**Underwater retrieval robot for reactor pools**

**Who needs it and why**
- Our research group and the pool crews it works with recover nuts, pins and hand tools dropped into nuclear plant pools. Long poles are slow and cannot see behind equipment.
- We want a tethered six-wheeled crawler with a camera, a lamp and a gripping arm.

**What it must do**
- Work 22 m deep, IP68, in radioactive water. No oil-filled housings.
- Pick up 1 kg, and objects up to 35 mm thick, from the floor up to 250 mm ahead of its front edge.
- Work 80° to either side on a level floor without turning the crawler.
- Bring several small parts back in one trip.
- Drive at 8 m/min or more, and carry 1 kg on slopes of 30°.
- Hold arm and load still when power is cut.
- Be dragged back when dead, with a 450 N pull.

**Limits**
- Passes a 230 mm gap with arm and camera facing forward.
- 17 kg at most without tether, so that one person can carry it.

**What it connects to**
- The existing console and 30 m tether: 10 mm thick, with six cores and a coax.
- 24 V behind a 15 A breaker, an RS-485 pair, a stop loop and a lamp switch. The coax carries composite video.
- About 110 W in normal work.

**Volume, cost and making**
- Ten a year.
- Build cost aim: 30,000 euros each, without console and tether.
- Built in our own machine shop. There is no budget for moulds or casting patterns, and two fitters do all the assembly.

---

**What the pool asks for**

At 22 m the water presses with 0.22 MPa. Oil-filled housings are ruled out, so the boxes are dry and must carry that pressure.

The arm's worst case is 1 kg held straight out, which I size in air. With 170 mm from shoulder to elbow and 278 mm on to the grip point, the load puts 4.4 N m on the shoulder. Estimated link masses of 0.8 and 0.6 kg bring this to about 7 N m. The elbow sees about 3.6 N m. I rate the joints at 10 and 5 N m.

**One head for arm, lamp and camera**

An arm fixed to the hull needs its own swing axis, and the camera needs another to follow it. Instead, one turret pans ±90° and carries all three, so the gripper stays ahead of the lens. Lamp and camera sit on the two ends of one tilt shaft. The arm stands on the turret and does not tilt.

The pan spindle is 20 mm thick and runs in two 6804 bearings 36 mm apart. The stretched arm tips it with about 12 N m, or 330 N on each bearing, where the type carries over 2 kN.

**Six wheels inside 230 mm**

Six wheel motors would need six drives in a room only 70 mm wide. One 25 W motor a side fits, lying along the hull and driving the rear axle. A gear train in each side wall links the three axles, which stand 112 mm apart.

The wheels must turn the same way, so the idlers between two axles must be odd in number. One idler would need 56-tooth gears at module 1. These are 58 mm over the tips, and the hull is 54 mm high. Three 28-tooth idlers fit. If one mesh takes a side's whole 4 N m, that is 286 N, or about 96 MPa at the root of an 8.5 mm wide bronze tooth.

The crawler steers by skidding. With 16.3 kg in air, shared evenly by both sides, and a friction of 0.6, the tyres of one side slip at 0.6 × 80 N × 50 mm = 2.4 N m, and turning needs no more. The motor gives 0.45 N m × 15, so 4 N m needs 59% efficiency from the worm stage.

**Holding without brakes**

Strain-wave gears with brakes would hold the arm, but they are dear and add length. The cost aim decides for worms: catalogue motors, bought bronze wheels, and one bracket and adapter used six times in each robot.

Single-start worms have a lead angle of 4.8°. With a friction of 0.1 the limit for self-locking is about 6°, so pan, tilt, shoulder and elbow stay put. The wheels get two-start worms at 9.6°, which lets a dead crawler be dragged. But it may then creep on a slope with the power off, so this must change, as the check below says.

**Shoulder and elbow in a slim box**

A 30-tooth worm wheel directly on the shoulder would carry 10 N m at a 12 mm radius. That is 830 N, or about 410 MPa at the root of a bronze tooth 7 mm wide. So the wheel turns a 12-tooth pinion, and this a hardened 34-tooth gear: 85:1 in all. The bronze then sees 3.5 N m before losses, about 145 MPa. The shoulder motor's 0.42 N m × 85 needs only 28% efficiency to reach 10 N m; the elbow's 0.26 N m × 85 needs 23% for 5 N m.

A self-locking arm driven into a step would break something. The gear therefore sits on a tolerance ring, which slips at 16 to 19 N m in the shoulder and 10.5 to 13 in the elbow. At 13 N m the 20 × 1 mm forearm tube sees 8.5 N m at its 7 mm cable hole. That is 32 MPa nominal and perhaps 95 at the hole's edge, well below the yield of 6061-T6. The bronze is worse off: at 19 N m in the shoulder the sum above gives 275 MPa, where cast CuSn12 yields at about 150. Unless more teeth are shown to share it, worm and wheel need a coarser module; a wheel wide enough would overhang the 11.2 mm worm.

**Pan, tilt, roll and grip**

- Pan: on the 30° slope the stretched arm would need 12 N m × sin 30° = 6 N m in air; with the load folded over the scoop I estimate 3. The drive is rated at 5, which is 31% of 0.4 N m × 40, so the arm is folded before it pans on a slope.
- Tilt: lamp and camera weigh about 1.2 kg and need some 0.6 N m. The drive is rated at 2.
- Roll: a 16 mm gearmotor gives 0.6 N m, and 1 kg held 60 mm off the forearm's axis takes 0.59. The seal's drag has to be measured and taken off.
- Grip: an M5 bronze screw pulls a rod with 350 N. Two bell cranks turn that into about 54 N at the tips. With wet rubber at 0.3, two faces hold 32 N against the load's 10.

One jaw is a single finger and the other a fork, which steadies a tool handle. The fork's toes turn in to 3.4 mm apart, so a nut cannot fall between them. A sheet scoop at the front collects small parts. With the shoulder 30° up and the elbow bent 155°, the grip point stands over it.

**Materials and making ten a year**

Hull, deck and arm boxes are milled from 6061 and anodised. A casting would need a pattern, and its pores could leak. The hull's floor is 4 mm thick across 70 mm: 0.75 × 0.22 × 70²/4² gives 50 MPa. Inside corners of the room have a 6.2 mm radius, for a 12 mm cutter.

Turret, column and upper cover are milled or turned from 316. The cover's weight lies behind the pan axis, where it counters the arm. Shafts are 420, with hardened and ground tracks under the seals. Axle gears, joint gears and pinions are hobbed from 16MnCr5 and case-hardened; the idlers are hobbed from bronze. The jaws are milled from 7075. The scoop is laser-cut and bent from 1.5 mm stainless sheet. Two guards that keep leads out of the worms are sintered in PA12, which needs no tool for their thin, hooded shapes.

**Keeping water out**

Most covers close on O-rings in grooves round a spigot; the upper cover and the column stand on O-rings in the deck. Twelve rotary seals, rated at 0.5 MPa, close the shafts. The lamp's 5 mm pane spans 62 mm and sees about 10 MPa.

The lamp is a 35 W halogen capsule run straight from 24 V, with no driver electronics in the head. A cut-out protects it in air. On the reflector and set to 90 °C, it would let the bare metal outside burn a hand, so it sits inside on the barrel's wall and trips at 60 °C. Metal that hot still burns in a grip of 10 s, so a lower trip point has to be worked out.

**Boards and leads**

A supply board sits in the upper cover, and two motor boards lie on the hull's floor. Their logic supply branches off ahead of the stop relay, so position is still known after a stop. The head's wires pass through the spindle's 7 mm bore. The arm's run outside in 5 mm tubes, with slack for each joint's whole range.

**Assembly and service**

The fitters build the worm drives on the bench, then close the gear trains and fit boards and wheel drives. Deck, column and turret go on as one unit, followed by wheels, lamp, camera and arm. Within the arm, the box covers wait until the leads are plugged. Eight screws free the deck, and its leads have about 80 mm to spare for unplugging. One threaded cap frees a wheel.

**Check against the brief**

- Depth, IP68: to be tested, at 0.29 MPa.
- Radiation: to be tested, at a dose that the buyer must still name. The boards, camera, angle sensors, motor encoders, acetal bushes and PTFE-lined pinion bushes are the most doubtful parts.
- No oil-filled housings: met; the gears run in grease.
- 1 kg: met on torque at shoulder and elbow, 7 of 10 N m and 3.6 of 5. A load centred over 60 mm off the roll axis is too much for the roll motor, and the seal's drag lowers that limit.
- 35 mm objects: met at 1 kg. The jaws open to 41 mm. Pads that lie parallel on a thin tool would lean about 16° outward on 35 mm, and a friction of 0.3 holds only to 17°. That would leave 2 × 54 N × (0.3 cos 16° − sin 16°) = 1.4 N against the load's 10, so the pads' seats are milled to toe in by 8° on a thin tool. On 35 mm the pads lean at most 8° outward and hold 2 × 54 N × (0.3 cos 8° − sin 8°) = 17 N.
- Floor reach: missed for flat parts. With the forearm 65° down, the grip point is 264 mm ahead of the scoop, but the fork's corner already touches the floor with the single jaw's pad 8 mm above it. Flat parts need the forearm upright, which reaches about 140 mm ahead, so the crawler must drive closer. The fork's tips must be bevelled 25°, to lie along the floor at 65°; where its four pads then go has to be worked out, as the bevel cuts into the inner ones too.
- Side work: pan range met, ±90°. Stability to be tested: I estimate the net weight with 1 kg at full reach acts 81 mm out, and the tyres support to 91.
- Several parts a trip: met by the scoop, whose floor is 117 mm wide and 58 long. Nose down at 30° a 30° lip would lie level and hold nothing back, so the lip is bent to 60°, which still rises 30° there.
- Speed: not shown. The rated motor speed gives 9.0 m/min at 24 V, but the voltage drop in 30 m of tether may take more than the 11% to spare. It has to be worked out from the cores' size, which we must ask for.
- 30° slope: missed on grip and at its foot, the rest to be tested. The scoop lies 15 mm up and 88 mm ahead of the front axle, so from a level floor it strikes any slope over about 10°. It must be hinged or set higher. At wet rubber's 0.3 the tyres slide at 17°, and 30° needs 0.58. They must get a softer, grooved tread, tried wet on the pool floor. With the load folded in I expect it to stand to 35° nose down and 40° across. With the arm only half out it may already tip at 22°, so the operator must fold it first.
- Holding without power: missed on a slope, elsewhere to be tested. The roll relies on its 1024:1 gearhead alone. On a slope the wheels may creep with the load, so they need single-start worms too and gearheads of half the ratio; the torque left for turning, which the new tread makes harder, has to be worked out.
- Dragging: to be tested. Single-start worms would lock the wheels. Even if the new tread grips at 1.0, 16.3 kg on the slope needs 160 N × (sin 30° + cos 30°) = 219 N. The M6 eye sees 22 MPa in tension at 450 N, plus about 1 N m because it leans 10°. That bends the thread's core with some 95 MPa more, where 316 yields at about 205.
- Gap: met. The robot is 203 mm wide, from lamp bezel to hub cap.
- Mass: to be weighed. The budget is 13.8 kg and my sum by links is 15.3; both are under 17.
- Console and tether: met, through a socket with six pins and a coax.
- Power: to be tested. Both drive motors, lamp and logic make 92 W before motor losses. Every axis at its current limit, with lamp and logic, draws 8.5 A, or 204 W, within the breaker but far over normal work.
- Cost: not costed; quotes and hours have to be summed. Shared worm-drive parts, catalogue motors and the absence of moulds serve it.
- Making: not shown. How the TPU tyres are made without a mould, what the shop can hob, harden and sinter itself, and the two fitters' hours have to be settled.

One more compromise is the low head. Near straight ahead, lamp or camera meets a front tyre at 17 to 24° down, so the controller limits tilt by pan. Panned 60 to 90° to the left, the lamp's tail can meet the upper cover at 6 to 1° up. The full ±30° is free with the head 45° to either side. Motor lengths also need checking against data sheets before ordering.

The model that follows doesn't have five changes yet: the fork's bevel, the new tread, the hinged or higher scoop, the wheels' single-start worms with their gearheads, and the lamp cut-out's lower trip point. It can't be released before they are in, and before the arm's worm wheels are shown to hold or are made coarser.

design.py (build123d, millimetres) builds the pieces and their assembly, and ends with product, the parts list, where each made piece names the folder of its shop programs. Part 1 of 5:

FILE: design.py
"""Tethered six-wheeled underwater retrieval robot with camera, lamp and gripping arm.

The robot faces -x, and -y is its left side.
"""
import functools
from math import acos, asin, atan, atan2, copysign, cos, degrees, hypot, pi, radians, sin, sqrt, tan

from build123d import *


# ---- Pose
PAN, TILT, SHOULDER, BEND, ROLL = 15, -1, 28, 86, -22
PAN_RANGE, TILT_RANGE, SHOULDER_RANGE, BEND_RANGE, ROLL_RANGE = (-90, 90), (-30, 30), (-20, 80), (0, 155), (-180, 180)
GRIP_RANGE = (-1, 6.2)  # of the push rod, from jaws shut to 41 open
STOP_SPARE, STOP_D, STOP_L, STOP_SLOT = 3, 4, 10, 4.3  # each hinge meets its hard stop so many degrees past its range

# ---- Seals, fits and standard sizes
CORD, GROOVE_W, GROOVE_DEPTH = 1.5, 2, 1.15
SPIGOT, PLAY, LEAD_IN, GASKET = 1.5, 0.05, 0.4, 0.5
EDGE_BREAK, EDGE_R, RUN_OUT = 0.3, 0.8, 4.5  # edges that a hand meets are chamfered or rounded; a chamfer ends this far short of a step
N7, K6, G6, P9, PRESS = -0.015, 0.006, -0.01, -0.02, 0.02  # the middle of these bands; each ball bearing has one ring pressed and the other free to slide
TANG_PLAY, KNURL, BOND = 0.1, 0.08, 0.02  # pins beside a hardened track are set in retaining compound, with this much play
LIP_GRIP, SEAL_GRIP = 1, 0.25  # a free seal's lips are this much under the shaft, and its rim over the bore; DIN 3760
PITCH = {2: 0.4, 2.5: 0.45, 3: 0.5, 4: 0.7, 5: 0.8, 6: 1}  # ISO 261 coarse
CLEARANCE = {2: 2.4, 2.5: 2.9, 3: 3.4, 4: 4.5}  # ISO 273 medium
SINKS = {2: 3.8, 3: 6.72, 4: 8.96}  # countersunk heads: ISO 14581 for M2, else ISO 10642
KEYS, KEY_SUNK, KEY_RISE = {10: 3, 12: 4, 16: 5}, {3: 1.8, 4: 2.5, 5: 3}, {3: 1.4, 4: 1.8, 5: 2.3}  # DIN 6885: the key of each shaft, and its depth in shaft and hub
GLAND_D, GLAND_PITCH, GLAND_H = 8, 1, 12
CLIPS = {8: (7.6, 0.8), 10: (9.6, 1)}  # DIN 471: the groove's diameter and the clip's thickness
JOINT_SEAL, JOINT_SEAL_W, SEAL_W = 30, 5, 7  # DIN 3760 20 x 30 x 5
CONE_D, CONE_L = {10: 8.4, 12: 10.2, 20: 17.6, 42: 38.6}, {10: 1.8, 12: 2, 20: 2.7, 42: 3.8}  # DIN 3760: the 24 degree lead-in of each seal's track, its small end and its length
# Absolute angle sensors read a magnet ring from the side; sizes outward from the reading face, and up from the foot
SENSOR_GAP, SENSOR_H, SENSOR_HALF, SENSOR_WEB, SENSOR_FOOT, SENSOR_FOOT_T, SENSOR_SCREWS = 0.5, 7, 5.2, 2.7, 7.3, 2, (5, 3)
MAGNET_BORE, MAGNET_T, MAGNET_L = 16.5, 1, 4

# ---- Worm drive, along the worm from its mesh
WORM_M, WORM_D, WORM_FROM, WORM_TO, WORM_NECK, WORM_SHAFT = 0.8, 9.6, -7, 6.5, 7.4, 8
WORM_THINNED, PRESSURE_ANGLE = 0.1, 20
JOINT_TEETH, TILT_TEETH, PAN_TEETH, WHEEL_FACE, WHEEL_HUB, DRIVE_HUB, PAN_HUB_D = 30, 26, 40, 7, 5, 9, 26
WORM_SLOPE = 10
BRACKET_FROM, BRACKET_BORE_TO, BRACKET_TO, BRACKET_HALF, BRACKET_HIGH = 17, 33, 37, 11, 12
NEEDLE_D, NEEDLE_L, THRUST_D, THRUST_T, THRUST_PLATES, WORM_SHIM, END_PLAY = 12, 8, 16, 2.3, (2, 0.8), 0.2, 0.02
CLIP_ROOM, WORM_END, MOTOR_SHAFT, TANG, TANG_DEPTH = 18.5, 38.3, 4, 3, 5
EAR_FROM, EAR_END, EAR_TO, EAR_HALF, EAR_LINE, EAR_SCREW, EAR_DOWELS, DOWEL_D = 19, 42, 21, 6, 16.7, 30.5, (23, 38), 4
ADAPTER_T, ADAPTER_WEB, ADAPTER_SCREWS, MOTOR_D, MOTOR_PCD, MOTOR_BOSS = 3, 2, (8.8, 9.8), 22, 17, 10
MOTOR_FACE = BRACKET_TO + ADAPTER_T
# Lengths of gearhead, motor and encoder. The 22 mm heads have two stages, the roll's has five and the grip's three.
MOTOR_PARTS = {"Drive motor": (26, 45, 5), "Arm motor": (26, 34, 0), "Elbow motor": (26, 34, 0), "Head motor": (26, 34, 0), "Roll motor": (34, 26, 5), "Grip motor": (27, 26, 5)}
MOTOR_L = {name: sum(parts) for name, parts in MOTOR_PARTS.items()}

# ---- Wheels
WHEEL_D, AXLE_PITCH, AXLE_Z = 100, 112, 50
AXLES = (-AXLE_PITCH, 0, AXLE_PITCH)
TYRE_IN, TYRE_OUT, RIM_D, DISC_IN, DISC_OUT, DISH_D, DISH_FLOOR, DISH_BLEND = 73, 95, 74, 76.5, 92.5, 64, 88, 3
HUB_D, HUB_OUT, HUB_HEX, CAP_D, CAP_H = 35, 94, 9, 26, 5
LUGS, LUG_GAP, LUG_DEPTH = 22, 5, 3
CAP_SLOTS = (70, 80, 43)
# Gear trains in the side walls
SPUR_M, SPUR_TEETH, SPUR_THINNED, SPUR_FROM, SPUR_TO = 1, 28, 0.06, 46, 54.5
IDLERS = [k * SPUR_M * SPUR_TEETH for k in (-3, -2, -1, 1, 2, 3)]
AXLE_D, IDLER_PIN_D, IDLER_PIN_SUNK, INNER_BEARING, OUTER_BEARING, AXLE_SEAL = 12, 8, 7.8, 37, 55.5, 65
DRIVE_Y = 21.5

# ---- Hull
HULL_FRONT, HULL_REAR, HULL_LOW, HULL_TOP, HULL_HALF = -140, 146, 24, 78, 58
NOSE_X, NOSE_Z, STERN_LEAN = -130, 62, 10
DECK_TOP, DECK_HALF, DECK_EDGE, SIDE_BOSS_D, SIDE_BOSS_TO = 82, 63, 2.5, 34, 72
ROOM_FRONT, ROOM_REAR, ROOM_HALF, ROOM_FLOOR, ROOM_R = -126, 138, 35, 28, 6.2
RIB_T, GUARD_T, GUARD_GAP, GUARD_HALF, GUARD_SCREW = 5, 1.2, 0.3, 13, (116, 0)  # a rib and a guard part the wheels' worms from the leads
PAN_GUARD_D, PAN_GUARD_PCD, PAN_GUARD_SCREWS, PAN_GUARD_EYE = 37, 46, (200, 295), 9
LEAD_CLIPS, CLIP_EYE = [(42, -1, 47), (42, 1, 47), (-70, -1, 58)], 6  # x, side and height on the room's walls
TRAIN_FLOOR, TRAIN_R = 45, 16.5
DECK_SCREWS = [(x, y) for x in (-110, -30, 50, 130) for y in (-41.5, 41.5)]
SIDE_SCREWS = [(x, AXLE_Z + z) for x in (-120, -72, -24, 24, 72, 120) for z in (-21.8, 21.8)]
AXIS_BOARD, AXIS_BOARD_X, AXIS_BOARD_Z, AXIS_BOARD_HOLES, BOARD_T = (76, 62), (-82, -5), 33, [(-23.5, 0), (33, -17.5), (33, 17.5)], 1.6
AXIS_PLUGS = {"bus": (-34, -1.5), 1: (-9, 26.5), 2: (-9, -26.5), 3: (-26.5, 26.5), 4: (-26.5, -26.5)}  # all lie ahead of the wheel motors, open from above
ARM_BOARD_PLUG = (-18, -26.5)
DRIVE_RELIEF, DRIVE_RELIEF_TOP = (-4.8, -33.5, 114, 33.5), 78.5  # under the deck, over the wheel drives
TETHER_Z, TETHER_THREAD, SLEEVE_FROM = 52, 20, 73
EYE_AT, TEST_PORT_AT = (46, 52), (-24, 66)
SCOOP_T, SCOOP_R, SCOOP_LOW, SCOOP_TOP, SCOOP_HALF, SCOOP_TIP = 1.5, 1.5, 15, 66, 60, -208
LIP_FROM, LIP_ANGLE, LIP_L, SCOOP_SCREWS, SCOOP_SAG = -200, 60, 8, (27, 57), 7

# ---- Column and upper cover
PAN_X, COLUMN_D, COVER_TOP = -25, 58, 138
COVER_FRONT, COVER_REAR, COVER_HALF, COVER_SLOPE, COVER_EDGE = -19, 117, 31, 30, 1.5
PLUG_DOWN, PLUG_THREAD = 15, 14
COLUMN_SCREW_PCD, COLUMN_GROOVE_D = 43, 51
COVER_SCREWS = [(x, y) for x in (15, 107) for y in (-22, 22)]
SUPPLY_BOARD, SUPPLY_BOARD_X, SUPPLY_BOARD_HOLES, SUPPLY_BOARD_Z = (76, 50), 61, (33, 19), 100  # its sockets and fuses face down through the deck
SUPPLY_PLUGS = {"inlet": (32, 5.5), "signals": (32, -7), "video": (22, 20.5), "front bus": (-16, 20.5), "rear bus": (-16, -20.5), "lamp": (22, -20.5), "camera": (-33, 0)}
PAN_BEARINGS, SPINDLE_D, SPINDLE_FLANGE, SPINDLE_PCD, SPINDLE_SEAT, SPINDLE_BORE = (80, 116), 20, 42, 31, 16, 7
PAN_SEAL, PAN_SEAL_W, PAN_STOP_R, PAN_STOP_AT, PAN_STOP_OUT = 55, 6, 16.5, 30, 3.5  # DIN 3760 42 x 55 x 6

# ---- Turret, about the tilt axis
TILT_X, TILT_Z = -48, 161
TURRET_FRONT, TURRET_REAR, TURRET_LOW, TURRET_TOP, TURRET_HALF, TURRET_EDGE = -26, 114.5, -22, 29, 28, 2
TILT_WHEEL_Y, TILT_BEARING_Y, TILT_STOP_OUT = -7, 13, 3.8
COUPLERS = {"Lead coupler": (14, 5.5, 5), "Power coupler": (18, 5.5, 4)}  # as mated: length, width and height
TURRET_COUPLERS = [(name, (88, y, -15)) for name, y in (("Lead coupler", 8), ("Power coupler", 14), ("Lead coupler", 20))]  # tilt, lamp and camera
TURRET_SCREWS = [(-19.3, -12), (-19.3, 20), (102, 21), (64, -16.3)]
LAMP_GLAND_AT, CAMERA_GLAND_AT = (77, -14), (70, 12)
TILT_SHAFT_FROM, TILT_SHAFT_TO, LAMP_SET_Y, LAMP_SET_X, CAMERA_SEAT, CAMERA_SET_Y, CAMERA_SET_X = -38, 47, -34, 4, 8, 38, 3.2

# ---- Lamp, from its front
LAMP_Y, LAMP_FRONT = -65, -105
BEZEL_D, BEZEL_L, BEZEL_THREAD, BEZEL_LIP, LAMP_APERTURE, PANE_T = 78, 16, 70, 3, 62, 5
BARREL_D, BARREL_TO, TAIL_D, TAIL_FROM, TAIL_TO = 62, 60, 44, 89, 123
LAMP_CAP_D, LAMP_CAP_TO, LAMP_HEX, LAMP_END, LAMP_GLAND_Z = 45, 138, 32, 156, 148
BAND_D, BAND_FROM, BAND_TO, BAND_TOP, BAND_SLIT, BAND_SCREW = 48, -9, 15, 26, (14, 15), (9.5, -34)
REFLECTOR_D, REFLECTOR_STEPS, REFLECTOR_TO, HOLDER_SCREWS = 58, 8, 50, 13.5
LAMP_CAP_THREAD, LAMP_CAP_LAND = 38, 40
SWITCH_AT = (27.78, 0, 48)  # the thermal cut-out, inside on the barrel's wall

# ---- Camera, about the tilt axis
CAMERA_Y, CAMERA_HALF, CAMERA_FRONT, CAMERA_BEVEL, CAMERA_EDGE = 62, 33, -108, 9.5, 2
WINDOW_THREAD, WINDOW_PITCH, WINDOW_MOUTH, WINDOW_SEAT = 36, 1.5, 43, -95
CAMERA_REAR, CAMERA_CAP_T, CAMERA_ROOM, CAMERA_FLOOR, CAMERA_SCREWS, CAMERA_GLAND_Z = -18, 6, 28, -91, 29.2, 16
SLED_T, SLED_HALF, SLED_LOW, SLED_TOP, SLED_FRONT, SLED_SCREWS, MODULE_SCREWS = 2, 15, -23, 4, -72, (9, -4), (-64, -40)

# ---- Arm boxes, about the joint that each drives; x runs toward the motor
SHOULDER_X, SHOULDER_Z, UPPER_ARM_L = -125.5, 227, 170
BOX_NOSE, BOX_END, BOX_LOW, BOX_TOP, BOX_HALF, NOSE_R = -23, 143, -26, 22, 18, 18
BOSS_D, BOSS_H, CHEEK_IN, CHEEK_T, CHEEK_R, CHEEK_STEP, CHEEK_EDGE = 38, 1.5, 20, 5, 20, 138, 2
FLANGE_D, FLANGE_FACE, FLANGE_PCD, STOP_R, STOP_FLOOR = 20, 21, 14, 18.5, 14.8
BASE_GLAND, BASE_REAR_GLAND, UPPER_GLANDS = (66, 8), (-6, -5), (69, 97)
COVER_T, BOX_FLOOR, BOX_PAD, TRUNNION_D, TORQUE_PIN_D, TORQUE_PIN_OUT = 3, -12, -6, 18, 3, 2.4
BOX_SCREWS, BOX_END_SCREWS = [(-12.4, -19.8), (38, 17.8), (88, 17.8), (83, -21.5)], [(138.5, 17.8), (138.5, -21.5)]
# The worm turns a pinion, and this the gear on the joint's shaft: 30 x 34 / 12 = 85 to 1; stations along y
PINION_TEETH, GEAR_TEETH, PINION_SHIFT, GEAR_HEX, GEAR_ROOM = 12, 34, 0.35, 13, 18.2
JOINT_WHEEL_Y, PINION_FROM, PINION_TO, GEAR_FROM, GEAR_TO, JOINT_END_BEARING = -1.5, 2, 11, 2.5, 10.5, 11.5
PINION_SEAT = PINION_FROM - WHEEL_FACE - WHEEL_HUB
CLUTCH_D, CLUTCH_GROOVE, CLUTCH_W, CLUTCH_SQUEEZE, CLUTCH_STRIP, CLUTCH_WAVES = 25, 23, 6, 0.08, 0.4, 16  # a tolerance ring between the gear and its hub
PINION_JOURNAL, PINION_BUSH, PINION_BUSH_L, PINION_PLAY = 8, 10, 5.5, 0.1
FOOT_FROM, FOOT_TO, FOOT_HALF, FOOT_T, FOOT_NECK = -58, 2.5, 26, 4, 12
FOOT_SCREWS = [(x, y) for x in (-43, -9) for y in (-21.5, 21.5)]
BOX_COUPLERS = [("Lead coupler", (117, y, -16)) for y in (-1.5, 4.5, 10.5)]  # the box's own drive, and in the upper arm roll and grip
BASE_SCREWS = [(x, y) for x in (111, 122) for y in (-6.5, 6.5)]

# ---- Elbow block, about the elbow; the forearm's stations are measured down its axis from the elbow
FOREARM_OFFSET, BLOCK_OUT, BLOCK_IN, BLOCK_TOP, BLOCK_LOW, BLOCK_HALF, PAD_T, WEB_T = 40, 52, 31, 10, -15, 12, 3.5, 3
BLOCK_SCREWS, SPINDLE_SCREW = [(-35.5, 4.5), (-47.5, 4.5)], 4.5
SLEEVE_D, SLEEVE_TOP, UPPER_JOINT, LOWER_JOINT, TUBE_D, TUBE_WALL = 26, 15.5, 38, 157, 20, 1
OVAL_T, OVAL_SCREWS, OVAL_R, OVAL_WAIST, SADDLE_AT, SADDLE_H = 4.5, 18.5, 5, 29, 96, 17
COLLAR_D, COLLAR_TIP, COLLAR_L = 22, 21.2, 19.5  # the tube is bonded 15 deep in a thin tapered socket at each flange
MOUNT_D, MOUNT_PLATE, MOUNT_DEPTH, MOUNT_SPIGOT, MOUNT_PIN, GRIP_DEPTH = 19, 2, 6.2, 3.5, 2, 14  # the roll motor's face lies so deep in the tube, the grip motor's in the wrist
SMALL_MOTOR_D, SMALL_MOTOR_PCD, SMALL_MOTOR_BOSS = 16, 11, 6
FOREARM_SEAT, FOREARM_BEARING_W, ROLL_SHAFT, ROLL_TRACK, ROLL_SEAL_W, ROLL_SPINDLE_TOP, GRIP_THREAD, GRIP_SCREW_END = 22, 6, 10, 12, 5, -0.6, 5, 198
ROLLER_D, ROLLER_R, ROLLER_SWING, STOP_CAM_T, STOP_CAM_HEX = 3, 7.7, 45, 3.2, 8.5

# ---- Gripper: across, along
WRIST_D, PALM_FROM, PALM_TO, PALM_D, PALM_HALF = 25, 195, 217, 45, 9
ROD_D, ROD_FROM, ROD_CLIP, HEAD_FROM, HEAD_TO, HEAD_HALF = 10, 184, 186.5, 218.5, 251, (6.5, 5.5)
ROD_GLAND, ROD_BUSH_L, WIPER_D, WIPER_L = 12.5, 5, 14, 3
PIN_D, PIN_ROD, PIN_KNUCKLE, PIN_PALM = 2.5, (3.2, 226), (22, 238), (18, 213)
CRANK_T, CRANK_W, LINK_HALF, LINK_FORK, JAW_LEAN, JAW_PINS = 4, 6, 4, 9.5, 22, (11.5, 17)
JAW_FROM, JAW_TO, JAW_HALF, JAW_HUB, FORK_HALF, PRONG_W, SPANNER_T, TOOL_POINT = 8.5, 50, 4, 5, 20, 6, 6, 278
TOE_FROM, TOE_GAP, GRIP_PAD, GRIP_PAD_R, GRIP_PAD_T, GRIP_PAD_AT, FORK_PADS = 42, 3.4, 6.8, 0.8, 1, 280.5, (-16.3, -5.3, 5.3, 16.3)
PAD_TOE_IN = 8  # on a thin tool, so that the pads lean out no further than this on 35


# ======================================================================== Features

CUT = Mode.SUBTRACT
UP, DOWN, LEFT, RIGHT, FORE, AFT = (0, 0, 1), (0, 0, -1), (0, -1, 0), (0, 1, 0), (-1, 0, 0), (1, 0, 0)
FEATURES = []


class Radius(float):
    """A rounded corner in a turned profile, where a plain number is a chamfer."""


def piece(make):
    """Builds a piece once, and keeps its turned profile, holes and threads with it for its programs."""
    @functools.cache
    @functools.wraps(make)
    def built(*args):
        first = len(FEATURES)
        part = make(*args)
        part.features = FEATURES[first:]
        return part
    return built


def polar(r, angle):
    return r * cos(radians(angle)), r * sin(radians(angle))


def circle_of(count, pcd, start=0):
    return [polar(pcd / 2, start + k * 360 / count) for k in range(count)]


def corners_of(x, y):
    return [(-x, -y), (x, -y), (x, y), (-x, y)]


def oblong(x0, y0, x1, y1, r=0):
    return [(x0, y0, r), (x1, y0, r), (x1, y1, r), (x0, y1, r)]


def hexagon(across_flats, start=0):
    return circle_of(6, across_flats / cos(pi / 6), start)


def mirrored(half):
    """An outline from its half, symmetric about the second axis."""
    return [*half, *((-p[0], *p[1:]) for p in reversed(half))]


def outline(points, chamfers=False):
    """The lines (start, end) and arcs (start, middle, end) round points (u, v) or (u, v, corner)."""
    knots = []
    for before, at, after in zip(points[-1:] + points[:-1], points, points[1:] + points[:1]):
        p, size = Vector(*at[:2]), at[2] if len(at) > 2 else 0
        back, on = (Vector(*before[:2]) - p).normalized(), (Vector(*after[:2]) - p).normalized()
        half = radians(back.get_angle(on)) / 2
        if not size:
            knots.append([p])
        elif chamfers and not isinstance(size, Radius):
            knots.append([p + back * size, p + on * size])
        else:
            knots.append([p + back * (size / tan(half)), p + (back + on).normalized() * (size / sin(half) - size), p + on * (size / tan(half))])
    runs = []
    for knot, following in zip(knots, knots[1:] + knots[:1]):
        runs += [knot] * (len(knot) > 1) + [[knot[-1], following[0]]] * ((knot[-1] - following[0]).length > 1e-6)
    return [[(p.X, p.Y) for p in run] for run in runs]


def sketch(points, grow=0, chamfers=False):
    with BuildSketch() as drawn:
        with BuildLine():
            for run in outline(list(points), chamfers):
                Line(*run) if len(run) == 2 else ThreePointArc(*run)
        make_face()
        if grow:
            offset(amount=grow)
    return drawn.sketch


def ring(outer, inner=0, at=(0, 0)):
    with BuildSketch() as drawn:
        with Locations(at):
            Circle(outer / 2)
            if inner:
                Circle(inner / 2, mode=CUT)
    return drawn.sketch


def band(points, inner, outer):
    """The strip between two offsets of an outline: an O-ring's groove."""
    with BuildSketch() as drawn:
        add(sketch(points, outer))
        add(sketch(points, inner), mode=CUT)
    return drawn.sketch


def across(axis, at):
    """The sketch plane square to an axis: (y, z) for x, (x, z) for y, (x, y) for z."""
    return {"x": Plane.YZ.offset(at), "y": Plane.XZ.offset(-at), "z": Plane.XY.offset(at)}[axis]


def prism(shape, axis, start, end, mode=Mode.ADD):
    """Extrudes a sketch, or an outline's points, along an axis."""
    shape = sketch(shape) if isinstance(shape, list) else shape
    extrude(across(axis, start) * shape, abs(end - start), dir=Vector(*(float(axis == a) for a in "xyz")) * (end - start), mode=mode)


def turned(profile):
    """Revolves points (diameter, z) or (diameter, z, corner) about z."""
    half = [(p[0] / 2, *p[1:]) for p in profile]
    revolve(Plane.XZ * sketch(half, chamfers=True), Axis.Z)
    FEATURES.append({"kind": "profile", "runs": outline(half, True)})


def thread(d, pitch, start, end, male=True):
    """A thread on the turned profile, drawn plain."""
    FEATURES.append({"kind": "thread", "male": male, "d": d, "pitch": pitch, "from": (0, 0, start), "to": (0, 0, end)})


def gland_groove(d, z):
    """Profile points of an O-ring's groove in a diameter, centred on z."""
    root = d - 2 * GROOVE_DEPTH
    return [(d, z - GROOVE_W / 2), (root, z - GROOVE_W / 2), (root, z + GROOVE_W / 2), (d, z + GROOVE_W / 2)]


def clip_groove(shaft, beyond, z):
    """Profile points of the groove for a circlip that starts at z, between the diameters before and beyond it."""
    root, thick = CLIPS[round(shaft)]
    return [(shaft, z - 0.1), (root, z - 0.1), (root, z + thick), (beyond, z + thick)]


def edges_at(part, axis, at):
    """The outer edges of the largest face that lies square to an axis at that place."""
    faces = [f for f in part.faces().filter_by(across(axis, 0)) if abs(getattr(f.center(), axis.upper()) - at) < 1e-4]
    return max(faces, key=lambda f: f.area).outer_wire().edges()


def break_edges(part, axis, *faces):
    for at in faces:
        chamfer(edges_at(part.part, axis, at), EDGE_BREAK)


def spigot(part, room, axis, face, tip):
    """A cover's chamfered spigot. The O-ring lies round it in a groove of the cover, out of the way of the mouth that it enters."""
    prism(sketch(room, -PLAY), axis, face, tip)
    chamfer(edges_at(part.part, axis, tip), LEAD_IN)
    prism(band(room, -PLAY, GROOVE_W - PLAY), axis, face, face + copysign(GROOVE_DEPTH, face - tip), CUT)


def hole(kind, spots, way, steps, **facts):
    """Cuts steps of (diameter, depth) at each spot, along way."""
    section = Wire.make_polygon([(0, 0, steps[0][1]), *((d / 2, 0, z) for d, z in steps if d), (0, 0, steps[-1][1])])
    cutter = Solid.revolve(Face(section), 360, Axis.Z)
    add([Plane(tuple(spot), z_dir=way).location * cutter for spot in spots], mode=CUT)
    FEATURES.extend({"kind": kind, "at": tuple(spot), "way": tuple(way), **facts} for spot in spots)


def drill_point(d, depth):
    return [(d, depth), (0, depth + d / 2 * tan(radians(20)))]


def drilled(spots, way, d, depth, sink=0):
    mouth = [(sink, 0), (d, (sink - d) / 2)] if sink else [(d, 0)]
    hole("drill", spots, way, [*mouth, (d, depth)], d=d, depth=depth, through=True, sink=sink)


def clearance(spots, way, screw, depth):
    drilled(spots, way, CLEARANCE[screw], depth)


def countersunk(spots, way, screw, depth):
    drilled(spots, way, CLEARANCE[screw], depth, SINKS[screw])


def tapped(spots, way, d, depth, through=False, pitch=None, flat=False):
    """Blind holes take a screw of that depth: the thread goes 1.5 pitches further, the drill 3."""
    pitch = pitch or PITCH[d]
    core, length, drill = d - pitch, depth + 1.5 * pitch * (not through), depth + 3 * pitch * (not through)
    bottom = [] if through else [(core, length), *([(core, drill)] if flat else drill_point(core, drill))]
    hole("tap", spots, way, [(d, 0), (d, length), *bottom], d=d, pitch=pitch, depth=length, drill=drill, through=through, flat=flat)


def reamed(spots, way, d, depth, through=True, flat=False):
    core = round(d - (0.1 if d < 3 else 0.2), 2)
    bottom = [] if through else [(core, depth), *([(core, depth + 0.6)] if flat else drill_point(core, depth + 0.6))]
    hole("ream", spots, way, [(d, 0), (d, depth), *bottom], d=d, core=core, depth=depth, drill=depth + 0.6 * (not through), through=through, flat=flat)


def seat(spots, way, d, depth, through=False):
    """A bored seat with a lead-in."""
    hole("seat", spots, way, [(d + 2 * LEAD_IN, 0), (d, LEAD_IN), (d, depth)], d=d, depth=depth, through=through)


def on_x(x, spots):
    return [(x, *p) for p in spots]


def on_y(y, spots):
    return [(p[0], y, p[1]) for p in spots]


def on_z(z, spots):
    return [(*p, z) for p in spots]


def slot(start, end, width):
    with BuildSketch() as drawn:
        SlotCenterPoint(((start[0] + end[0]) / 2, (start[1] + end[1]) / 2), end, width)
    return drawn.sketch


def arc_slot(r, start, sweep, width):
    with BuildSketch() as drawn:
        with BuildLine(mode=Mode.PRIVATE):
            track = CenterArc((0, 0), r, start, sweep)
        SlotArc(track, width)
    return drawn.sketch


def tang_pocket(start, end, play=TANG_PLAY):
    """A closed pocket for the two flats of a motor's shaft."""
    half = sqrt(MOTOR_SHAFT ** 2 - TANG ** 2) / 2 + 0.8
    prism(oblong(-half, -(TANG + play) / 2, half, (TANG + play) / 2, 0.8), "z", start, end, CUT)


def sensor_screws(magnet_bore):
    """The screws (outward, across) of the sensor that reads a magnet ring."""
    return [(magnet_bore / 2 + MAGNET_T + SENSOR_GAP + SENSOR_SCREWS[0], side * SENSOR_SCREWS[1]) for side in (-1, 1)]


def keyseat(shaft, middle, length):
    """DIN 6885 seat on the +x side of a shaft."""
    key = KEYS[shaft]
    reach = (length - key) / 2
    prism(slot((0, middle - reach - 0.03), (0, middle + reach + 0.03), key + P9), "x", shaft / 2 - KEY_SUNK[key], shaft, CUT)


def keyway(bore, start, end):
    """DIN 6885 keyway on the +x side of a bore."""
    key = KEYS[bore]
    prism(oblong(0, -key / 2, bore / 2 + KEY_RISE[key], key / 2), "z", start, end, CUT)


def lead_angle(starts):
    return degrees(asin(starts * WORM_M / WORM_D))


def worm_pitch(starts):
    return pi * WORM_M / cos(radians(lead_angle(starts)))


def centre_distance(teeth, starts=1):
    return (teeth * worm_pitch(starts) / pi + WORM_D) / 2


def involute(angle):
    return tan(angle) - angle


def tooth_gap(flank, root, foot, out):
    """The gap between two teeth; flank(radius, way) is the angle of either side, in degrees."""
    with BuildSketch() as gap:
        with BuildLine():
            side = lambda rho, way: polar(rho, flank(rho, way))
            for way in (1, -1):
                ThreePointArc(*(side(rho, way) for rho in (foot, 0.6 * foot + 0.4 * out, out)))
            for rho, middle in ((foot, root), (out, out)):
                ThreePointArc(side(rho, 1), polar(middle, (flank(rho, 1) + flank(rho, -1)) / 2), side(rho, -1))
        make_face()
    return gap.sketch


def cut_teeth(teeth, start, end, shift=0):
    """Cuts the gaps of a spur gear into the blank; a tooth stands on +x."""
    r, angle = teeth * SPUR_M / 2, radians(PRESSURE_ANGLE)
    base, root, thick = r * cos(angle), r + (shift - 1.25) * SPUR_M, SPUR_M * (pi / 2 + 2 * shift * tan(angle)) - SPUR_THINNED
    flank = lambda rho, way: way * (180 / teeth - degrees(thick / (2 * r) + involute(angle) - involute(acos(min(base / rho, 1)))))
    gap = tooth_gap(flank, root, max(base, root + 0.4 * SPUR_M), r + (shift + 1.1) * SPUR_M)
    cutter = Solid.extrude((Pos(0, 0, start) * gap).face(), (0, 0, end - start))
    add([Rot(0, 0, (k + 0.5) * 360 / teeth) * cutter for k in range(teeth)], mode=CUT)
    FEATURES.append({"kind": "teeth", "module": SPUR_M, "teeth": teeth, "from": start, "to": end, "shift": shift, "backlash": SPUR_THINNED})


def bent(thickness, radius, angle, width, place):
    """A sheet's bend that starts at the origin of place, runs along its x and rises toward its z."""
    section = Plane.YZ * Pos(0, thickness / 2) * sketch(oblong(-width / 2, -thickness / 2, width / 2, thickness / 2))
    add(place * Solid.revolve(section.face(), angle, Axis((0, 0, radius + thickness), LEFT)))


# ======================================================================== Worm drive


def worm_groove(starts):
    """Width of the thread's groove at its root, and its flank angle, in a section through the axis."""
    flank = atan(tan(radians(PRESSURE_ANGLE)) / cos(radians(lead_angle(starts))))
    return worm_pitch(starts) / 2 + WORM_THINNED - 2 * 1.2 * WORM_M * tan(flank), degrees(flank)


WORM_TIP, WORM_ROOT = WORM_D + 2 * WORM_M, WORM_D - 2.4 * WORM_M
WORM_SHOULDER = BRACKET_FROM - THRUST_T - END_PLAY - THRUST_PLATES[0]
WORM_CLIP = BRACKET_BORE_TO + THRUST_T + END_PLAY + THRUST_PLATES[1] + WORM_SHIM


def worm(starts):
    pitch, (root_width, flank) = worm_pitch(starts), worm_groove(starts)
    lead, out = pitch * starts, WORM_TIP / 2 + 0.2
    mouth = root_width / 2 + (out - WORM_ROOT / 2) * tan(radians(flank))
    with BuildPart() as groove:
        with BuildSketch(Plane.XZ):
            Polygon((WORM_ROOT / 2, -root_width / 2), (out, -mouth), (out, mouth), (WORM_ROOT / 2, root_width / 2), align=None)
        sweep(path=Edge.make_helix(lead, lead / 2, WORM_D / 2), is_frenet=True)
    with BuildPart() as part:
        turned([(0, WORM_FROM), (WORM_TIP, WORM_FROM, 1), (WORM_TIP, WORM_TO), (WORM_NECK, WORM_TO), (WORM_NECK, WORM_SHOULDER - 1.5), (WORM_TIP, WORM_SHOULDER - 1.5),
                (WORM_TIP, WORM_SHOULDER), (WORM_SHAFT, WORM_SHOULDER), *clip_groove(WORM_SHAFT, WORM_SHAFT, WORM_CLIP), (WORM_SHAFT, WORM_END, 0.3), (0, WORM_END)])
        for start in range(starts):
            for k in range(-8, 8):
                z = k * lead / 2
                if WORM_FROM - mouth - lead / 2 < z < WORM_TO + mouth:
                    add(Pos(0, 0, z) * Rot(0, 0, 180 * k + 360 * start / starts) * groove.part, mode=CUT)
        tang_pocket(WORM_END - TANG_DEPTH, WORM_END)
    return part.part


@piece
def make_worm():
    return worm(1)


@piece
def make_drive_worm():
    return worm(2)


# Stock wheels: teeth, starts of the worm, bore, and diameter and length of the one hub, which stands on the side of its sign
WORM_WHEELS = {"Joint wheel": (JOINT_TEETH, 1, 10, 16, -WHEEL_HUB), "Tilt wheel": (TILT_TEETH, 1, 10, 16, WHEEL_HUB),
               "Drive wheel": (JOINT_TEETH, 2, 10, 18, DRIVE_HUB), "Pan wheel": (PAN_TEETH, 1, SPINDLE_SEAT, PAN_HUB_D, WHEEL_HUB)}


@piece
def make_worm_wheel(teeth, starts, bore, hub_d, hub):
    """A throated bronze wheel with a keyway. A tooth stands on +x at the middle of the face."""
    centres, face = centre_distance(teeth, starts), WHEEL_FACE / 2
    r, rise, taper = centres - WORM_D / 2, starts * worm_pitch(starts) / (2 * pi), tan(radians(worm_groove(starts)[1]))
    outside, touch = 2 * r + 3 * WORM_M, WORM_D / 2 - 0.6 * WORM_M

    def section(z):
        """In each plane the teeth roll on the worm's section there, as on a rack."""
        def flank(rho, way):
            on_worm = hypot(touch, z)
            slope = taper * touch / on_worm + way * rise * z / on_worm ** 2
            half = worm_pitch(starts) / 4 - (on_worm - WORM_D / 2) * taper - slope * (WORM_D / 2 - touch)
            return degrees((way * half + rise * atan2(z, touch)) / r + way * (involute(acos(min(r * cos(atan(slope)) / rho, 1))) - involute(atan(slope))))
        root = centres - sqrt((WORM_TIP / 2 + 0.25 * WORM_M) ** 2 - z ** 2)
        return (Pos(0, 0, z) * tooth_gap(flank, root, root + 0.3 * WORM_M, outside / 2 + 0.1)).face().outer_wire()

    cutter = Solid.make_loft([section(k * (face + 0.1) / 2) for k in range(-2, 3)])
    low, high = min(hub, 0) - face, max(hub, 0) + face
    with BuildPart() as part:
        prism(ring(outside), "z", -face, face)
        prism(ring(hub_d), "z", low, high)
        Torus(centres, WORM_D / 2 - WORM_M, mode=CUT)
        add([Rot(0, 0, (k + 0.5) * 360 / teeth) * cutter for k in range(teeth)], mode=CUT)
        seat([(0, 0, high)], DOWN, bore, high - low, through=True)
        keyway(bore, low, high)
    return part.part


DRIVE_Z = AXLE_Z + centre_distance(JOINT_TEETH, 2)
PAN_WHEEL_Z = 65


@piece
def make_worm_bracket():
    with BuildPart() as part:
        # The sloped face clears the wall of the arm box.
        prism([(BRACKET_FROM, 2.2 - BRACKET_HIGH), (BRACKET_FROM + 2.2 / tan(radians(WORM_SLOPE)), -BRACKET_HIGH), (BRACKET_TO, -BRACKET_HIGH), (BRACKET_TO, BRACKET_HIGH),
               (EAR_FROM, BRACKET_HIGH), (BRACKET_FROM, BRACKET_HIGH - 3.2)], "y", -BRACKET_HALF, BRACKET_HALF)
        # The ear's cut corner lets the lead of a joint's sensor pass.
        prism([(EAR_FROM, BRACKET_HIGH), (EAR_END, BRACKET_HIGH), (EAR_END, EAR_TO), (EAR_FROM + 2.5, EAR_TO), (EAR_FROM, EAR_TO - 2.5)], "y", -EAR_HALF, EAR_HALF)
        seat([(BRACKET_TO, 0, 0)], FORE, CLIP_ROOM, BRACKET_TO - BRACKET_BORE_TO)
        seat([(BRACKET_BORE_TO, 0, 0)], FORE, NEEDLE_D + N7, BRACKET_BORE_TO - BRACKET_FROM, through=True)  # two HK 0808 needle bearings
        tapped(on_x(BRACKET_TO, corners_of(*ADAPTER_SCREWS)), FORE, 2, 5)
        # Two dowels take the worm's thrust and its moment; the screw holds the ear down.
        clearance([(EAR_SCREW, EAR_HALF, EAR_LINE)], LEFT, 4, 2 * EAR_HALF)
        reamed([(s, EAR_HALF, EAR_LINE) for s in EAR_DOWELS], LEFT, DOWEL_D, 2 * EAR_HALF)
    return part.part


def ear_holes(spot, way):
    """The holes under a bracket's ear; spot gives the place of a station along the worm."""
    tapped([spot(EAR_SCREW)], way, 4, 6)
    reamed([spot(s) for s in EAR_DOWELS], way, DOWEL_D, 6.5, through=False)


@piece
def make_motor_adapter():
    web = ADAPTER_T - ADAPTER_WEB
    with BuildPart() as part:
        prism(oblong(0.2 - BRACKET_HIGH, -BRACKET_HALF, BRACKET_HIGH - 0.2, BRACKET_HALF, 1), "z", 0, ADAPTER_T)
        prism(ring(CLIP_ROOM - PLAY), "z", -1, 0)
        prism(ring(THRUST_D + 0.2), "z", -1, web, CUT)  # for the worm's end and its circlip
        for spot in circle_of(3, MOTOR_PCD):
            prism(ring(4.8, at=spot), "z", -1, web, CUT)
        seat([(0, 0, ADAPTER_T)], DOWN, MOTOR_BOSS, ADAPTER_WEB, through=True)
        countersunk(on_z(web, circle_of(3, MOTOR_PCD)), UP, 2, ADAPTER_WEB)
        clearance(on_z(0, corners_of(*ADAPTER_SCREWS[::-1])), UP, 2, ADAPTER_T)
    return part.part


# ======================================================================== Crawler


def stern(z):
    return HULL_REAR + (HULL_TOP - z) * tan(radians(STERN_LEAN))


INTO_STERN = (-cos(radians(STERN_LEAN)), 0, -sin(radians(STERN_LEAN)))
ROOM = oblong(ROOM_FRONT, -ROOM_HALF, ROOM_REAR, ROOM_HALF, ROOM_R)
TRAIN = oblong(-AXLE_PITCH - TRAIN_R, AXLE_Z - TRAIN_R, AXLE_PITCH + TRAIN_R, AXLE_Z + TRAIN_R, TRAIN_R)
AXIS_BOARD_SCREWS = [(x + dx, dy) for x in AXIS_BOARD_X for dx, dy in AXIS_BOARD_HOLES]
COVER_ROOM = [(9, -15, ROOM_R), (21, -15, 3), (21, -26.6, ROOM_R), (101, -26.6, ROOM_R), (101, -15, 3), (112, -15, ROOM_R)]
COVER_ROOM += [(x, -y, r) for x, y, r in reversed(COVER_ROOM)]
LEDGE_X, LEDGE_Y = (31.8, 90.2), 13.3  # the supply board is screwed up against four ledges
COVER_SEAL = oblong(7.5, -27.8, 113.8, 27.8, 4)
HULL_SIDE = [(HULL_FRONT, HULL_LOW), (stern(HULL_LOW), HULL_LOW), (HULL_REAR, HULL_TOP), (NOSE_X, HULL_TOP), (HULL_FRONT, NOSE_Z)]
RIB_REAR, RIB_TOP = AXLE_PITCH - BRACKET_FROM, DRIVE_Z - BRACKET_HALF - 0.5


@piece
def make_hull():
    pedestal, ear = DRIVE_Z - EAR_HALF, DRIVE_Y - EAR_LINE
    with BuildPart() as part:
        prism(HULL_SIDE, "y", -HULL_HALF, HULL_HALF)
        chamfer([*part.faces().sort_by(Axis.X)[-1].edges(), *edges_at(part.part, "z", HULL_LOW).filter_by(Axis.X)], EDGE_BREAK)
        # Dry room with the rib, the bosses of boards and guard, and the pedestal of the wheel drives
        prism(ROOM, "z", RIB_TOP, HULL_TOP, CUT)
        bay = [(ROOM_FRONT, -ROOM_HALF, ROOM_R), (RIB_REAR - RIB_T, -ROOM_HALF, ROOM_R), (RIB_REAR - RIB_T, -9, ROOM_R), (AXLE_PITCH - EAR_END, -9, 1)]
        prism([*bay, *((x, -y, r) for x, y, r in reversed(bay))], "z", ROOM_FLOOR, RIB_TOP, CUT)
        prism(oblong(RIB_REAR, -ROOM_HALF, ROOM_REAR, ROOM_HALF, ROOM_R), "z", ROOM_FLOOR, RIB_TOP, CUT)
        prism(oblong(AXLE_PITCH - EAR_END, -9, AXLE_PITCH - EAR_FROM, 9, 1), "z", RIB_TOP, pedestal)
        for spot in (*AXIS_BOARD_SCREWS, GUARD_SCREW):
            prism(ring(7, at=spot), "z", ROOM_FLOOR, AXIS_BOARD_Z)
        tapped(on_z(AXIS_BOARD_Z, [*AXIS_BOARD_SCREWS, GUARD_SCREW]), DOWN, 3, 4.5)
        for y in (-ear, ear):
            ear_holes(lambda s: (AXLE_PITCH - s, y, pedestal), DOWN)
        tapped(on_z(HULL_TOP, DECK_SCREWS), DOWN, 4, 6)
        # Gear cavities
        for side, inward in ((-1, RIGHT), (1, LEFT)):
            prism(TRAIN, "y", side * TRAIN_FLOOR, side * HULL_HALF, CUT)
            seat([(x, side * TRAIN_FLOOR, AXLE_Z) for x in AXLES], inward, 28 + N7, TRAIN_FLOOR - INNER_BEARING)  # 6001 bearings
            drilled([(x, side * INNER_BEARING, AXLE_Z) for x in AXLES], inward, 20, INNER_BEARING - ROOM_HALF + ROOM_R)
            pins = [(x, side * TRAIN_FLOOR, AXLE_Z) for x in IDLERS]
            reamed(pins, inward, IDLER_PIN_D - 0.02, IDLER_PIN_SUNK, through=False)
            drilled(pins, inward, 4, TRAIN_FLOOR - ROOM_HALF + 1)  # to drive the pins out
            tapped(on_y(side * HULL_HALF, SIDE_SCREWS), inward, 3, 5)
        tapped([(HULL_FRONT, y * SCOOP_SCREWS[0], SCOOP_SCREWS[1]) for y in (-1, 1)], AFT, 4, 8)
        tapped([(stern(TETHER_Z), 0, TETHER_Z)], INTO_STERN, TETHER_THREAD, 15, through=True, pitch=1.5)
        tapped([(stern(TEST_PORT_AT[1]), *TEST_PORT_AT)], INTO_STERN, GLAND_D, 11.5, through=True, pitch=GLAND_PITCH)
        tapped([(stern(EYE_AT[1]), *EYE_AT)], INTO_STERN, 6, 10)
    return part.part


@piece
def make_side_cover():
    top, inner = HULL_TOP - 0.3, HULL_HALF - 2.5
    with BuildPart() as part:
        prism(mirrored([(-HULL_FRONT, HULL_LOW, EDGE_R), (-HULL_FRONT, NOSE_Z), (-NOSE_X + 0.25, top)]), "y", HULL_HALF, DECK_HALF)
        break_edges(part, "y", DECK_HALF)
        spigot(part, TRAIN, "y", HULL_HALF, inner)
        for x in AXLES:
            prism(ring(SIDE_BOSS_D, at=(x, AXLE_Z)), "y", DECK_HALF, SIDE_BOSS_TO)
        seat([(x, inner, AXLE_Z) for x in AXLES], RIGHT, 28, 8.2)  # 6001 bearings
        seat([(x, SIDE_BOSS_TO, AXLE_Z) for x in AXLES], LEFT, 22, SIDE_BOSS_TO - AXLE_SEAL)  # 12 x 22 x 7 seals
        drilled([(x, inner + 8.2, AXLE_Z) for x in AXLES], RIGHT, 19, AXLE_SEAL - inner - 8.2)
        countersunk(on_y(DECK_HALF, SIDE_SCREWS), LEFT, 3, DECK_HALF - HULL_HALF)
    return part.part


COLUMN_SCREWS = [(PAN_X + x, y) for x, y in circle_of(4, COLUMN_SCREW_PCD, 45)]
SUPPLY_BOARD_SCREWS = [(SUPPLY_BOARD_X + x, y) for x, y in corners_of(*SUPPLY_BOARD_HOLES)]
DECK_LOW = HULL_TOP - SPIGOT
PAN_GUARD_SPOTS = [polar(PAN_GUARD_PCD / 2, angle) for angle in PAN_GUARD_SCREWS]


@piece
def make_deck():
    pad, ear = PAN_WHEEL_Z + EAR_HALF, centre_distance(PAN_TEETH) - EAR_LINE
    with BuildPart() as part:
        prism(oblong(NOSE_X, -DECK_HALF, HULL_REAR, DECK_HALF), "z", HULL_TOP, DECK_TOP)
        chamfer(edges_at(part.part, "z", DECK_TOP), DECK_EDGE)
        # Spigot, pad of the pan drive, grooves, and the opening for the supply board and the leads
        spigot(part, ROOM, "z", HULL_TOP, DECK_LOW)
        prism(oblong(*DRIVE_RELIEF, ROOM_R), "z", DECK_LOW, DRIVE_RELIEF_TOP, CUT)
        prism(oblong(PAN_X - EAR_END, ear - 4.3, PAN_X - EAR_FROM, ear + 4.3, 1), "z", pad, DECK_LOW)
        prism(ring(COLUMN_GROOVE_D + 2 * GROOVE_W, COLUMN_GROOVE_D, (PAN_X, 0)), "z", DECK_TOP - GROOVE_DEPTH, DECK_TOP, CUT)
        prism(band(COVER_SEAL, 0, GROOVE_W), "z", DECK_TOP - GROOVE_DEPTH, DECK_TOP, CUT)
        prism(COVER_ROOM, "z", DECK_LOW, DECK_TOP, CUT)
        seat([(PAN_X, 0, DECK_TOP)], DOWN, 32, DECK_TOP - PAN_BEARINGS[0])  # the lower 6804 bearing centres the column
        prism(ring(26, at=(PAN_X, 0)), "z", DECK_LOW, DECK_TOP, CUT)
        countersunk(on_z(DECK_TOP, DECK_SCREWS), DOWN, 4, DECK_TOP - HULL_TOP)
        countersunk(on_z(DECK_LOW, COLUMN_SCREWS), UP, 4, DECK_TOP - DECK_LOW)
        countersunk(on_z(DRIVE_RELIEF_TOP, COVER_SCREWS), UP, 4, DECK_TOP - DRIVE_RELIEF_TOP)
        ear_holes(lambda s: (PAN_X - s, ear, pad), UP)
        # Holes of the pan's sensor and guard; the column covers them, inside its O-ring
        tapped([(PAN_X + side, -out, DECK_LOW) for out, side in sensor_screws(PAN_HUB_D)], UP, 2, DECK_TOP - DECK_LOW, through=True)
        tapped([(PAN_X + x, y, DECK_LOW) for x, y in PAN_GUARD_SPOTS], UP, 3, DECK_TOP - DECK_LOW, through=True)
    return part.part


@piece
def make_drive_guard():  # a well for the tether's leads, and a roof over each wheel's worm
    front, rear, floor, top = RIB_REAR + GUARD_GAP, ROOM_REAR - GUARD_GAP, AXIS_BOARD_Z + BOARD_T, DECK_LOW - 0.1
    wall, out = GUARD_HALF - GUARD_T, ROOM_HALF - GUARD_GAP
    with BuildPart() as part:
        prism(mirrored([(wall, floor, 2), (wall, top, 2), (out, top), (out, top - GUARD_T), (GUARD_HALF, top - GUARD_T, 1), (GUARD_HALF, AXIS_BOARD_Z, 1)]), "x", front, rear)
        prism(sketch(ROOM, -GUARD_GAP), "z", AXIS_BOARD_Z, top, Mode.INTERSECT)
        clearance([(*GUARD_SCREW, floor)], DOWN, 3, BOARD_T)
    return part.part


@piece
def make_pan_guard():  # a cup round the pan's wheel and worm, which the worm's bracket closes
    floor, front, outside = PAN_NUT - 0.8, GUARD_GAP - BRACKET_FROM, PAN_GUARD_D + 2 * GUARD_T
    side, end = centre_distance(PAN_TEETH) + THRUST_D / 2 + 0.5, 1.5 - WORM_FROM
    with BuildPart() as part:
        prism(ring(outside), "z", floor - GUARD_T, DECK_LOW)
        prism([(front, 0), (end + GUARD_T, 0), (end + GUARD_T, side + GUARD_T, 3), (front, side + GUARD_T)], "z", floor - GUARD_T, DECK_LOW)
        for x, y in PAN_GUARD_SPOTS:
            prism(slot((x / 2, y / 2), (x, y), 7), "z", DECK_LOW - BOARD_T, DECK_LOW)
        prism(ring(PAN_GUARD_D), "z", floor, DECK_LOW, CUT)
        prism([(-outside, -1), (end, -1), (end, side, 3 - GUARD_T), (-outside, side)], "z", floor, DECK_LOW, CUT)
        prism(oblong(-SENSOR_HALF - 0.6, -outside, SENSOR_HALF + 0.6, 0), "z", DECK_LOW - 5, DECK_LOW, CUT)  # for the sensor
        prism(ring(PAN_GUARD_EYE), "z", floor - GUARD_T, floor, CUT)  # for the head's leads
        clearance(on_z(DECK_LOW - BOARD_T, PAN_GUARD_SPOTS), UP, 3, BOARD_T)
    return part.part


PLUG_AT = (COVER_REAR - COVER_SLOPE + PLUG_DOWN * sqrt(0.5), 0, COVER_TOP - PLUG_DOWN * sqrt(0.5))
INTO_SLOPE = (-sqrt(0.5), 0, -sqrt(0.5))

@piece
def make_upper_cover():
    front, wall = COVER_ROOM[0][0], COVER_ROOM[2][1]
    with BuildPart() as sloped:
        prism([(COVER_FRONT, DECK_TOP), (COVER_REAR, DECK_TOP), (COVER_REAR, COVER_TOP - COVER_SLOPE), (COVER_REAR - COVER_SLOPE, COVER_TOP), (COVER_FRONT, COVER_TOP)], "y", -COVER_HALF, COVER_HALF)
        chamfer(sloped.edges().filter_by(Axis(PLUG_AT, (1, 0, -1))), EDGE_BREAK)
    with BuildPart() as part:
        prism(oblong(COVER_FRONT, -COVER_HALF, COVER_REAR, COVER_HALF, COVER_EDGE), "z", DECK_TOP, COVER_TOP)
        prism(ring(COLUMN_D + 0.6, at=(PAN_X, 0)), "z", DECK_TOP, COVER_TOP, CUT)
        break_edges(part, "z", COVER_TOP)
        add(sloped.part, mode=Mode.INTERSECT)
        # The room steps down under the slope
        prism(COVER_ROOM, "z", DECK_TOP, SUPPLY_BOARD_Z, CUT)
        for rear, top in ((112, 107), (101, 118), (85, 134)):
            tail = [(LEDGE_X[1], wall, ROOM_R), (LEDGE_X[1], -LEDGE_Y, 3), (rear, -LEDGE_Y, ROOM_R)] if rear > LEDGE_X[1] else [(rear, wall, ROOM_R)]
            half = [(front, -LEDGE_Y, ROOM_R), (LEDGE_X[0], -LEDGE_Y, 3), (LEDGE_X[0], wall, ROOM_R), *tail]
            prism([*half, *((x, -y, r) for x, y, r in reversed(half))], "z", DECK_TOP, top, CUT)
        tapped(on_z(SUPPLY_BOARD_Z, SUPPLY_BOARD_SCREWS), UP, 3, 4.5)
        tapped(on_z(DECK_TOP, COVER_SCREWS), UP, 4, 6.5)
        tapped([PLUG_AT], INTO_SLOPE, PLUG_THREAD, 16, through=True, pitch=1)
    return part.part


AXLE_TRACK, AXLE_CONE = AXLE_SEAL - 1, TYRE_IN + 1
AXLE_HEX = AXLE_CONE + CONE_L[AXLE_D]


def axle(inner_end):
    """z is the distance from the hull's middle plane. The seal's track is under the bearing's bore, which passes it untouched; its lead-in is the wheel's seat too."""
    tip, track = HUB_OUT - 0.5, AXLE_D - PLAY
    turned([*inner_end, (AXLE_D + G6, SPUR_TO), (16, SPUR_TO), (16, OUTER_BEARING), (AXLE_D + K6, OUTER_BEARING), (AXLE_D + K6, AXLE_TRACK), (track, AXLE_TRACK),
            (track, AXLE_CONE), (CONE_D[AXLE_D], AXLE_HEX), (CONE_D[AXLE_D], tip, 0.6), (0, tip)])
    prism(ring(2 * AXLE_D) - sketch(hexagon(HUB_HEX - PLAY)), "z", AXLE_HEX, tip, CUT)
    keyseat(AXLE_D, (TRAIN_FLOOR + SPUR_TO) / 2, 8)
    tapped([(0, 0, tip)], DOWN, 6, 9.5)


@piece
def make_axle():
    with BuildPart() as part:
        axle([(0, INNER_BEARING), (AXLE_D + G6, INNER_BEARING, 0.5)])
    return part.part


DRIVE_CLIP, DRIVE_SHOULDER = DRIVE_Y - WHEEL_FACE / 2 - CLIPS[10][1], DRIVE_Y + WHEEL_FACE / 2 + DRIVE_HUB
DRIVE_END, DRIVE_KEY = DRIVE_CLIP - 1.5, DRIVE_SHOULDER - 8


@piece
def make_drive_axle():  # a circlip holds the worm wheel against the shoulder
    with BuildPart() as part:
        axle([(0, DRIVE_END), (10, DRIVE_END, 0.5), *clip_groove(10, 10, DRIVE_CLIP), (10, DRIVE_SHOULDER), (AXLE_D + G6, DRIVE_SHOULDER, 0.3)])
        keyseat(10, DRIVE_KEY, 14)
    return part.part


SPUR_TIP = SPUR_M * (SPUR_TEETH + 2)


@piece
def make_axle_gear():
    with BuildPart() as part:
        turned([(AXLE_D, TRAIN_FLOOR), (17, TRAIN_FLOOR), (17, SPUR_FROM), (SPUR_TIP, SPUR_FROM), (SPUR_TIP, SPUR_TO), (AXLE_D, SPUR_TO, 0.5)])
        cut_teeth(SPUR_TEETH, SPUR_FROM, SPUR_TO)
        keyway(AXLE_D, TRAIN_FLOOR, SPUR_TO)
    return part.part


@piece
def make_idler():
    bore, hub = IDLER_PIN_D + PLAY, 0.8
    with BuildPart() as part:
        turned([(bore, SPUR_FROM - hub, 0.3), (14, SPUR_FROM - hub), (14, SPUR_FROM), (SPUR_TIP, SPUR_FROM), (SPUR_TIP, SPUR_TO), (14, SPUR_TO), (14, SPUR_TO + hub), (bore, SPUR_TO + hub, 0.3)])
        cut_teeth(SPUR_TEETH, SPUR_FROM, SPUR_TO)
    return part.part


@piece
def make_wheel_disc():
    mouth = AXLE_D - PLAY
    cone = CONE_L[AXLE_D] * (mouth - HUB_HEX) / (mouth - CONE_D[AXLE_D])  # the hub cap draws it onto the axle's cone
    with BuildPart() as part:
        turned([(HUB_HEX, AXLE_CONE + cone), (mouth, AXLE_CONE), (HUB_D, AXLE_CONE, 0.5), (HUB_D, DISC_IN), (RIM_D, DISC_IN, 0.5), (RIM_D, DISC_OUT, 0.5),
                (DISH_D, DISC_OUT, 1), (DISH_D, DISH_FLOOR, Radius(DISH_BLEND)), (HUB_D, DISH_FLOOR), (HUB_D, HUB_OUT, 1), (HUB_HEX, HUB_OUT)])
        prism(hexagon(HUB_HEX), "z", TYRE_IN, HUB_OUT, CUT)
    return part.part


def tyre_profile(shoulder):
    return [(RIM_D + PLAY, TYRE_IN, Radius(2.5)), (WHEEL_D, TYRE_IN, shoulder), (WHEEL_D, TYRE_OUT, shoulder), (RIM_D + PLAY, TYRE_OUT, Radius(2.5))]


@piece
def make_tyre():
    with BuildPart() as part:
        turned(tyre_profile(Radius(4)))
    return part.part


@piece
def make_lugged_tyre():
    with BuildPart() as part:
        turned(tyre_profile(4))
        with BuildSketch() as gaps:
            with PolarLocations(WHEEL_D / 2, LUGS):
                RectangleRounded(2 * LUG_DEPTH, LUG_GAP, 2.2)
        prism(gaps.sketch, "z", TYRE_IN, TYRE_OUT, CUT)
    return part.part


@piece
def make_hub_cap():
    with BuildPart() as part:
        turned([(0, -10), (6, -10, 0.7), (6, -2), (4.6, -2), (4.6, 0), (CAP_D, 0), (CAP_D, CAP_H, 0.8), (0, CAP_H)])
        thread(6, PITCH[6], -10, -2)
        prism(oblong(-CAP_D, -0.8, CAP_D, 0.8), "z", CAP_H - 1.5, CAP_H, CUT)
    return part.part


SCOOP_BEND = SCOOP_T + SCOOP_R
SCOOP_BACK, SCOOP_FLAT, SCOOP_FOOT, SCOOP_SEAM = HULL_FRONT - SCOOP_BEND, SCOOP_HALF - SCOOP_BEND, SCOOP_LOW + SCOOP_BEND, SCOOP_R - 0.2


def scoop_cheek():
    """The side cheek (x, z), whose top edge hangs in an arc from the back wall to the tip."""
    high, low = Vector(SCOOP_BACK + SCOOP_SEAM, SCOOP_TOP), Vector(SCOOP_TIP, SCOOP_FOOT + 4)
    middle = (high + low) / 2 + (low - high).normalized().rotate(Axis.Z, 90) * SCOOP_SAG
    return [(SCOOP_TIP, SCOOP_FOOT), (high.X, SCOOP_FOOT), (high.X, high.Y), (middle.X, middle.Y), (low.X, low.Y)]


@piece
def make_scoop():
    points = scoop_cheek()
    with BuildSketch() as cheek:
        with BuildLine():
            Polyline(points[4], *points[:3])
            ThreePointArc(*points[2:])
        make_face()
    lip = Pos(LIP_FROM, 0, SCOOP_LOW) * Rot(0, 0, 180)
    with BuildPart() as part:
        prism(oblong(LIP_FROM, -SCOOP_FLAT, SCOOP_BACK, SCOOP_FLAT), "z", SCOOP_LOW, SCOOP_LOW + SCOOP_T)
        bent(SCOOP_T, SCOOP_R, 90, 2 * SCOOP_FLAT, Pos(SCOOP_BACK, 0, SCOOP_LOW))
        prism(oblong(-SCOOP_FLAT - SCOOP_SEAM, SCOOP_FOOT, SCOOP_FLAT + SCOOP_SEAM, SCOOP_TOP), "x", HULL_FRONT - SCOOP_T, HULL_FRONT)
        for side in (-1, 1):
            bent(SCOOP_T, SCOOP_R, 90, SCOOP_BACK - LIP_FROM, Pos((SCOOP_BACK + LIP_FROM) / 2, side * SCOOP_FLAT, SCOOP_LOW) * Rot(0, 0, side * 90))
            prism(cheek.sketch, "y", side * (SCOOP_HALF - SCOOP_T), side * SCOOP_HALF)
        bent(SCOOP_T, SCOOP_R, LIP_ANGLE, 2 * SCOOP_FLAT, lip)
        add(lip * Pos(0, 0, SCOOP_BEND) * Rot(0, -LIP_ANGLE, 0) * Pos(0, -SCOOP_FLAT, -SCOOP_BEND) * Solid.make_box(LIP_L, 2 * SCOOP_FLAT, SCOOP_T))
        clearance([(HULL_FRONT, y * SCOOP_SCREWS[0], SCOOP_SCREWS[1]) for y in (-1, 1)], FORE, 4, SCOOP_T)
    return part.part


@piece
def make_tether_sleeve():
    with BuildPart() as part:
        turned([(30, 0, 0.8), (40, 0, 1), (40, 65), (33, 76), (33, 92, 2), (10.5, 92, 1), (10.5, 70), (28.5, 70), (28.5, 12), (30, 12)])
        thread(30, 1.5, 0, 12, male=False)  # takes the plug's back shell
    return part.part
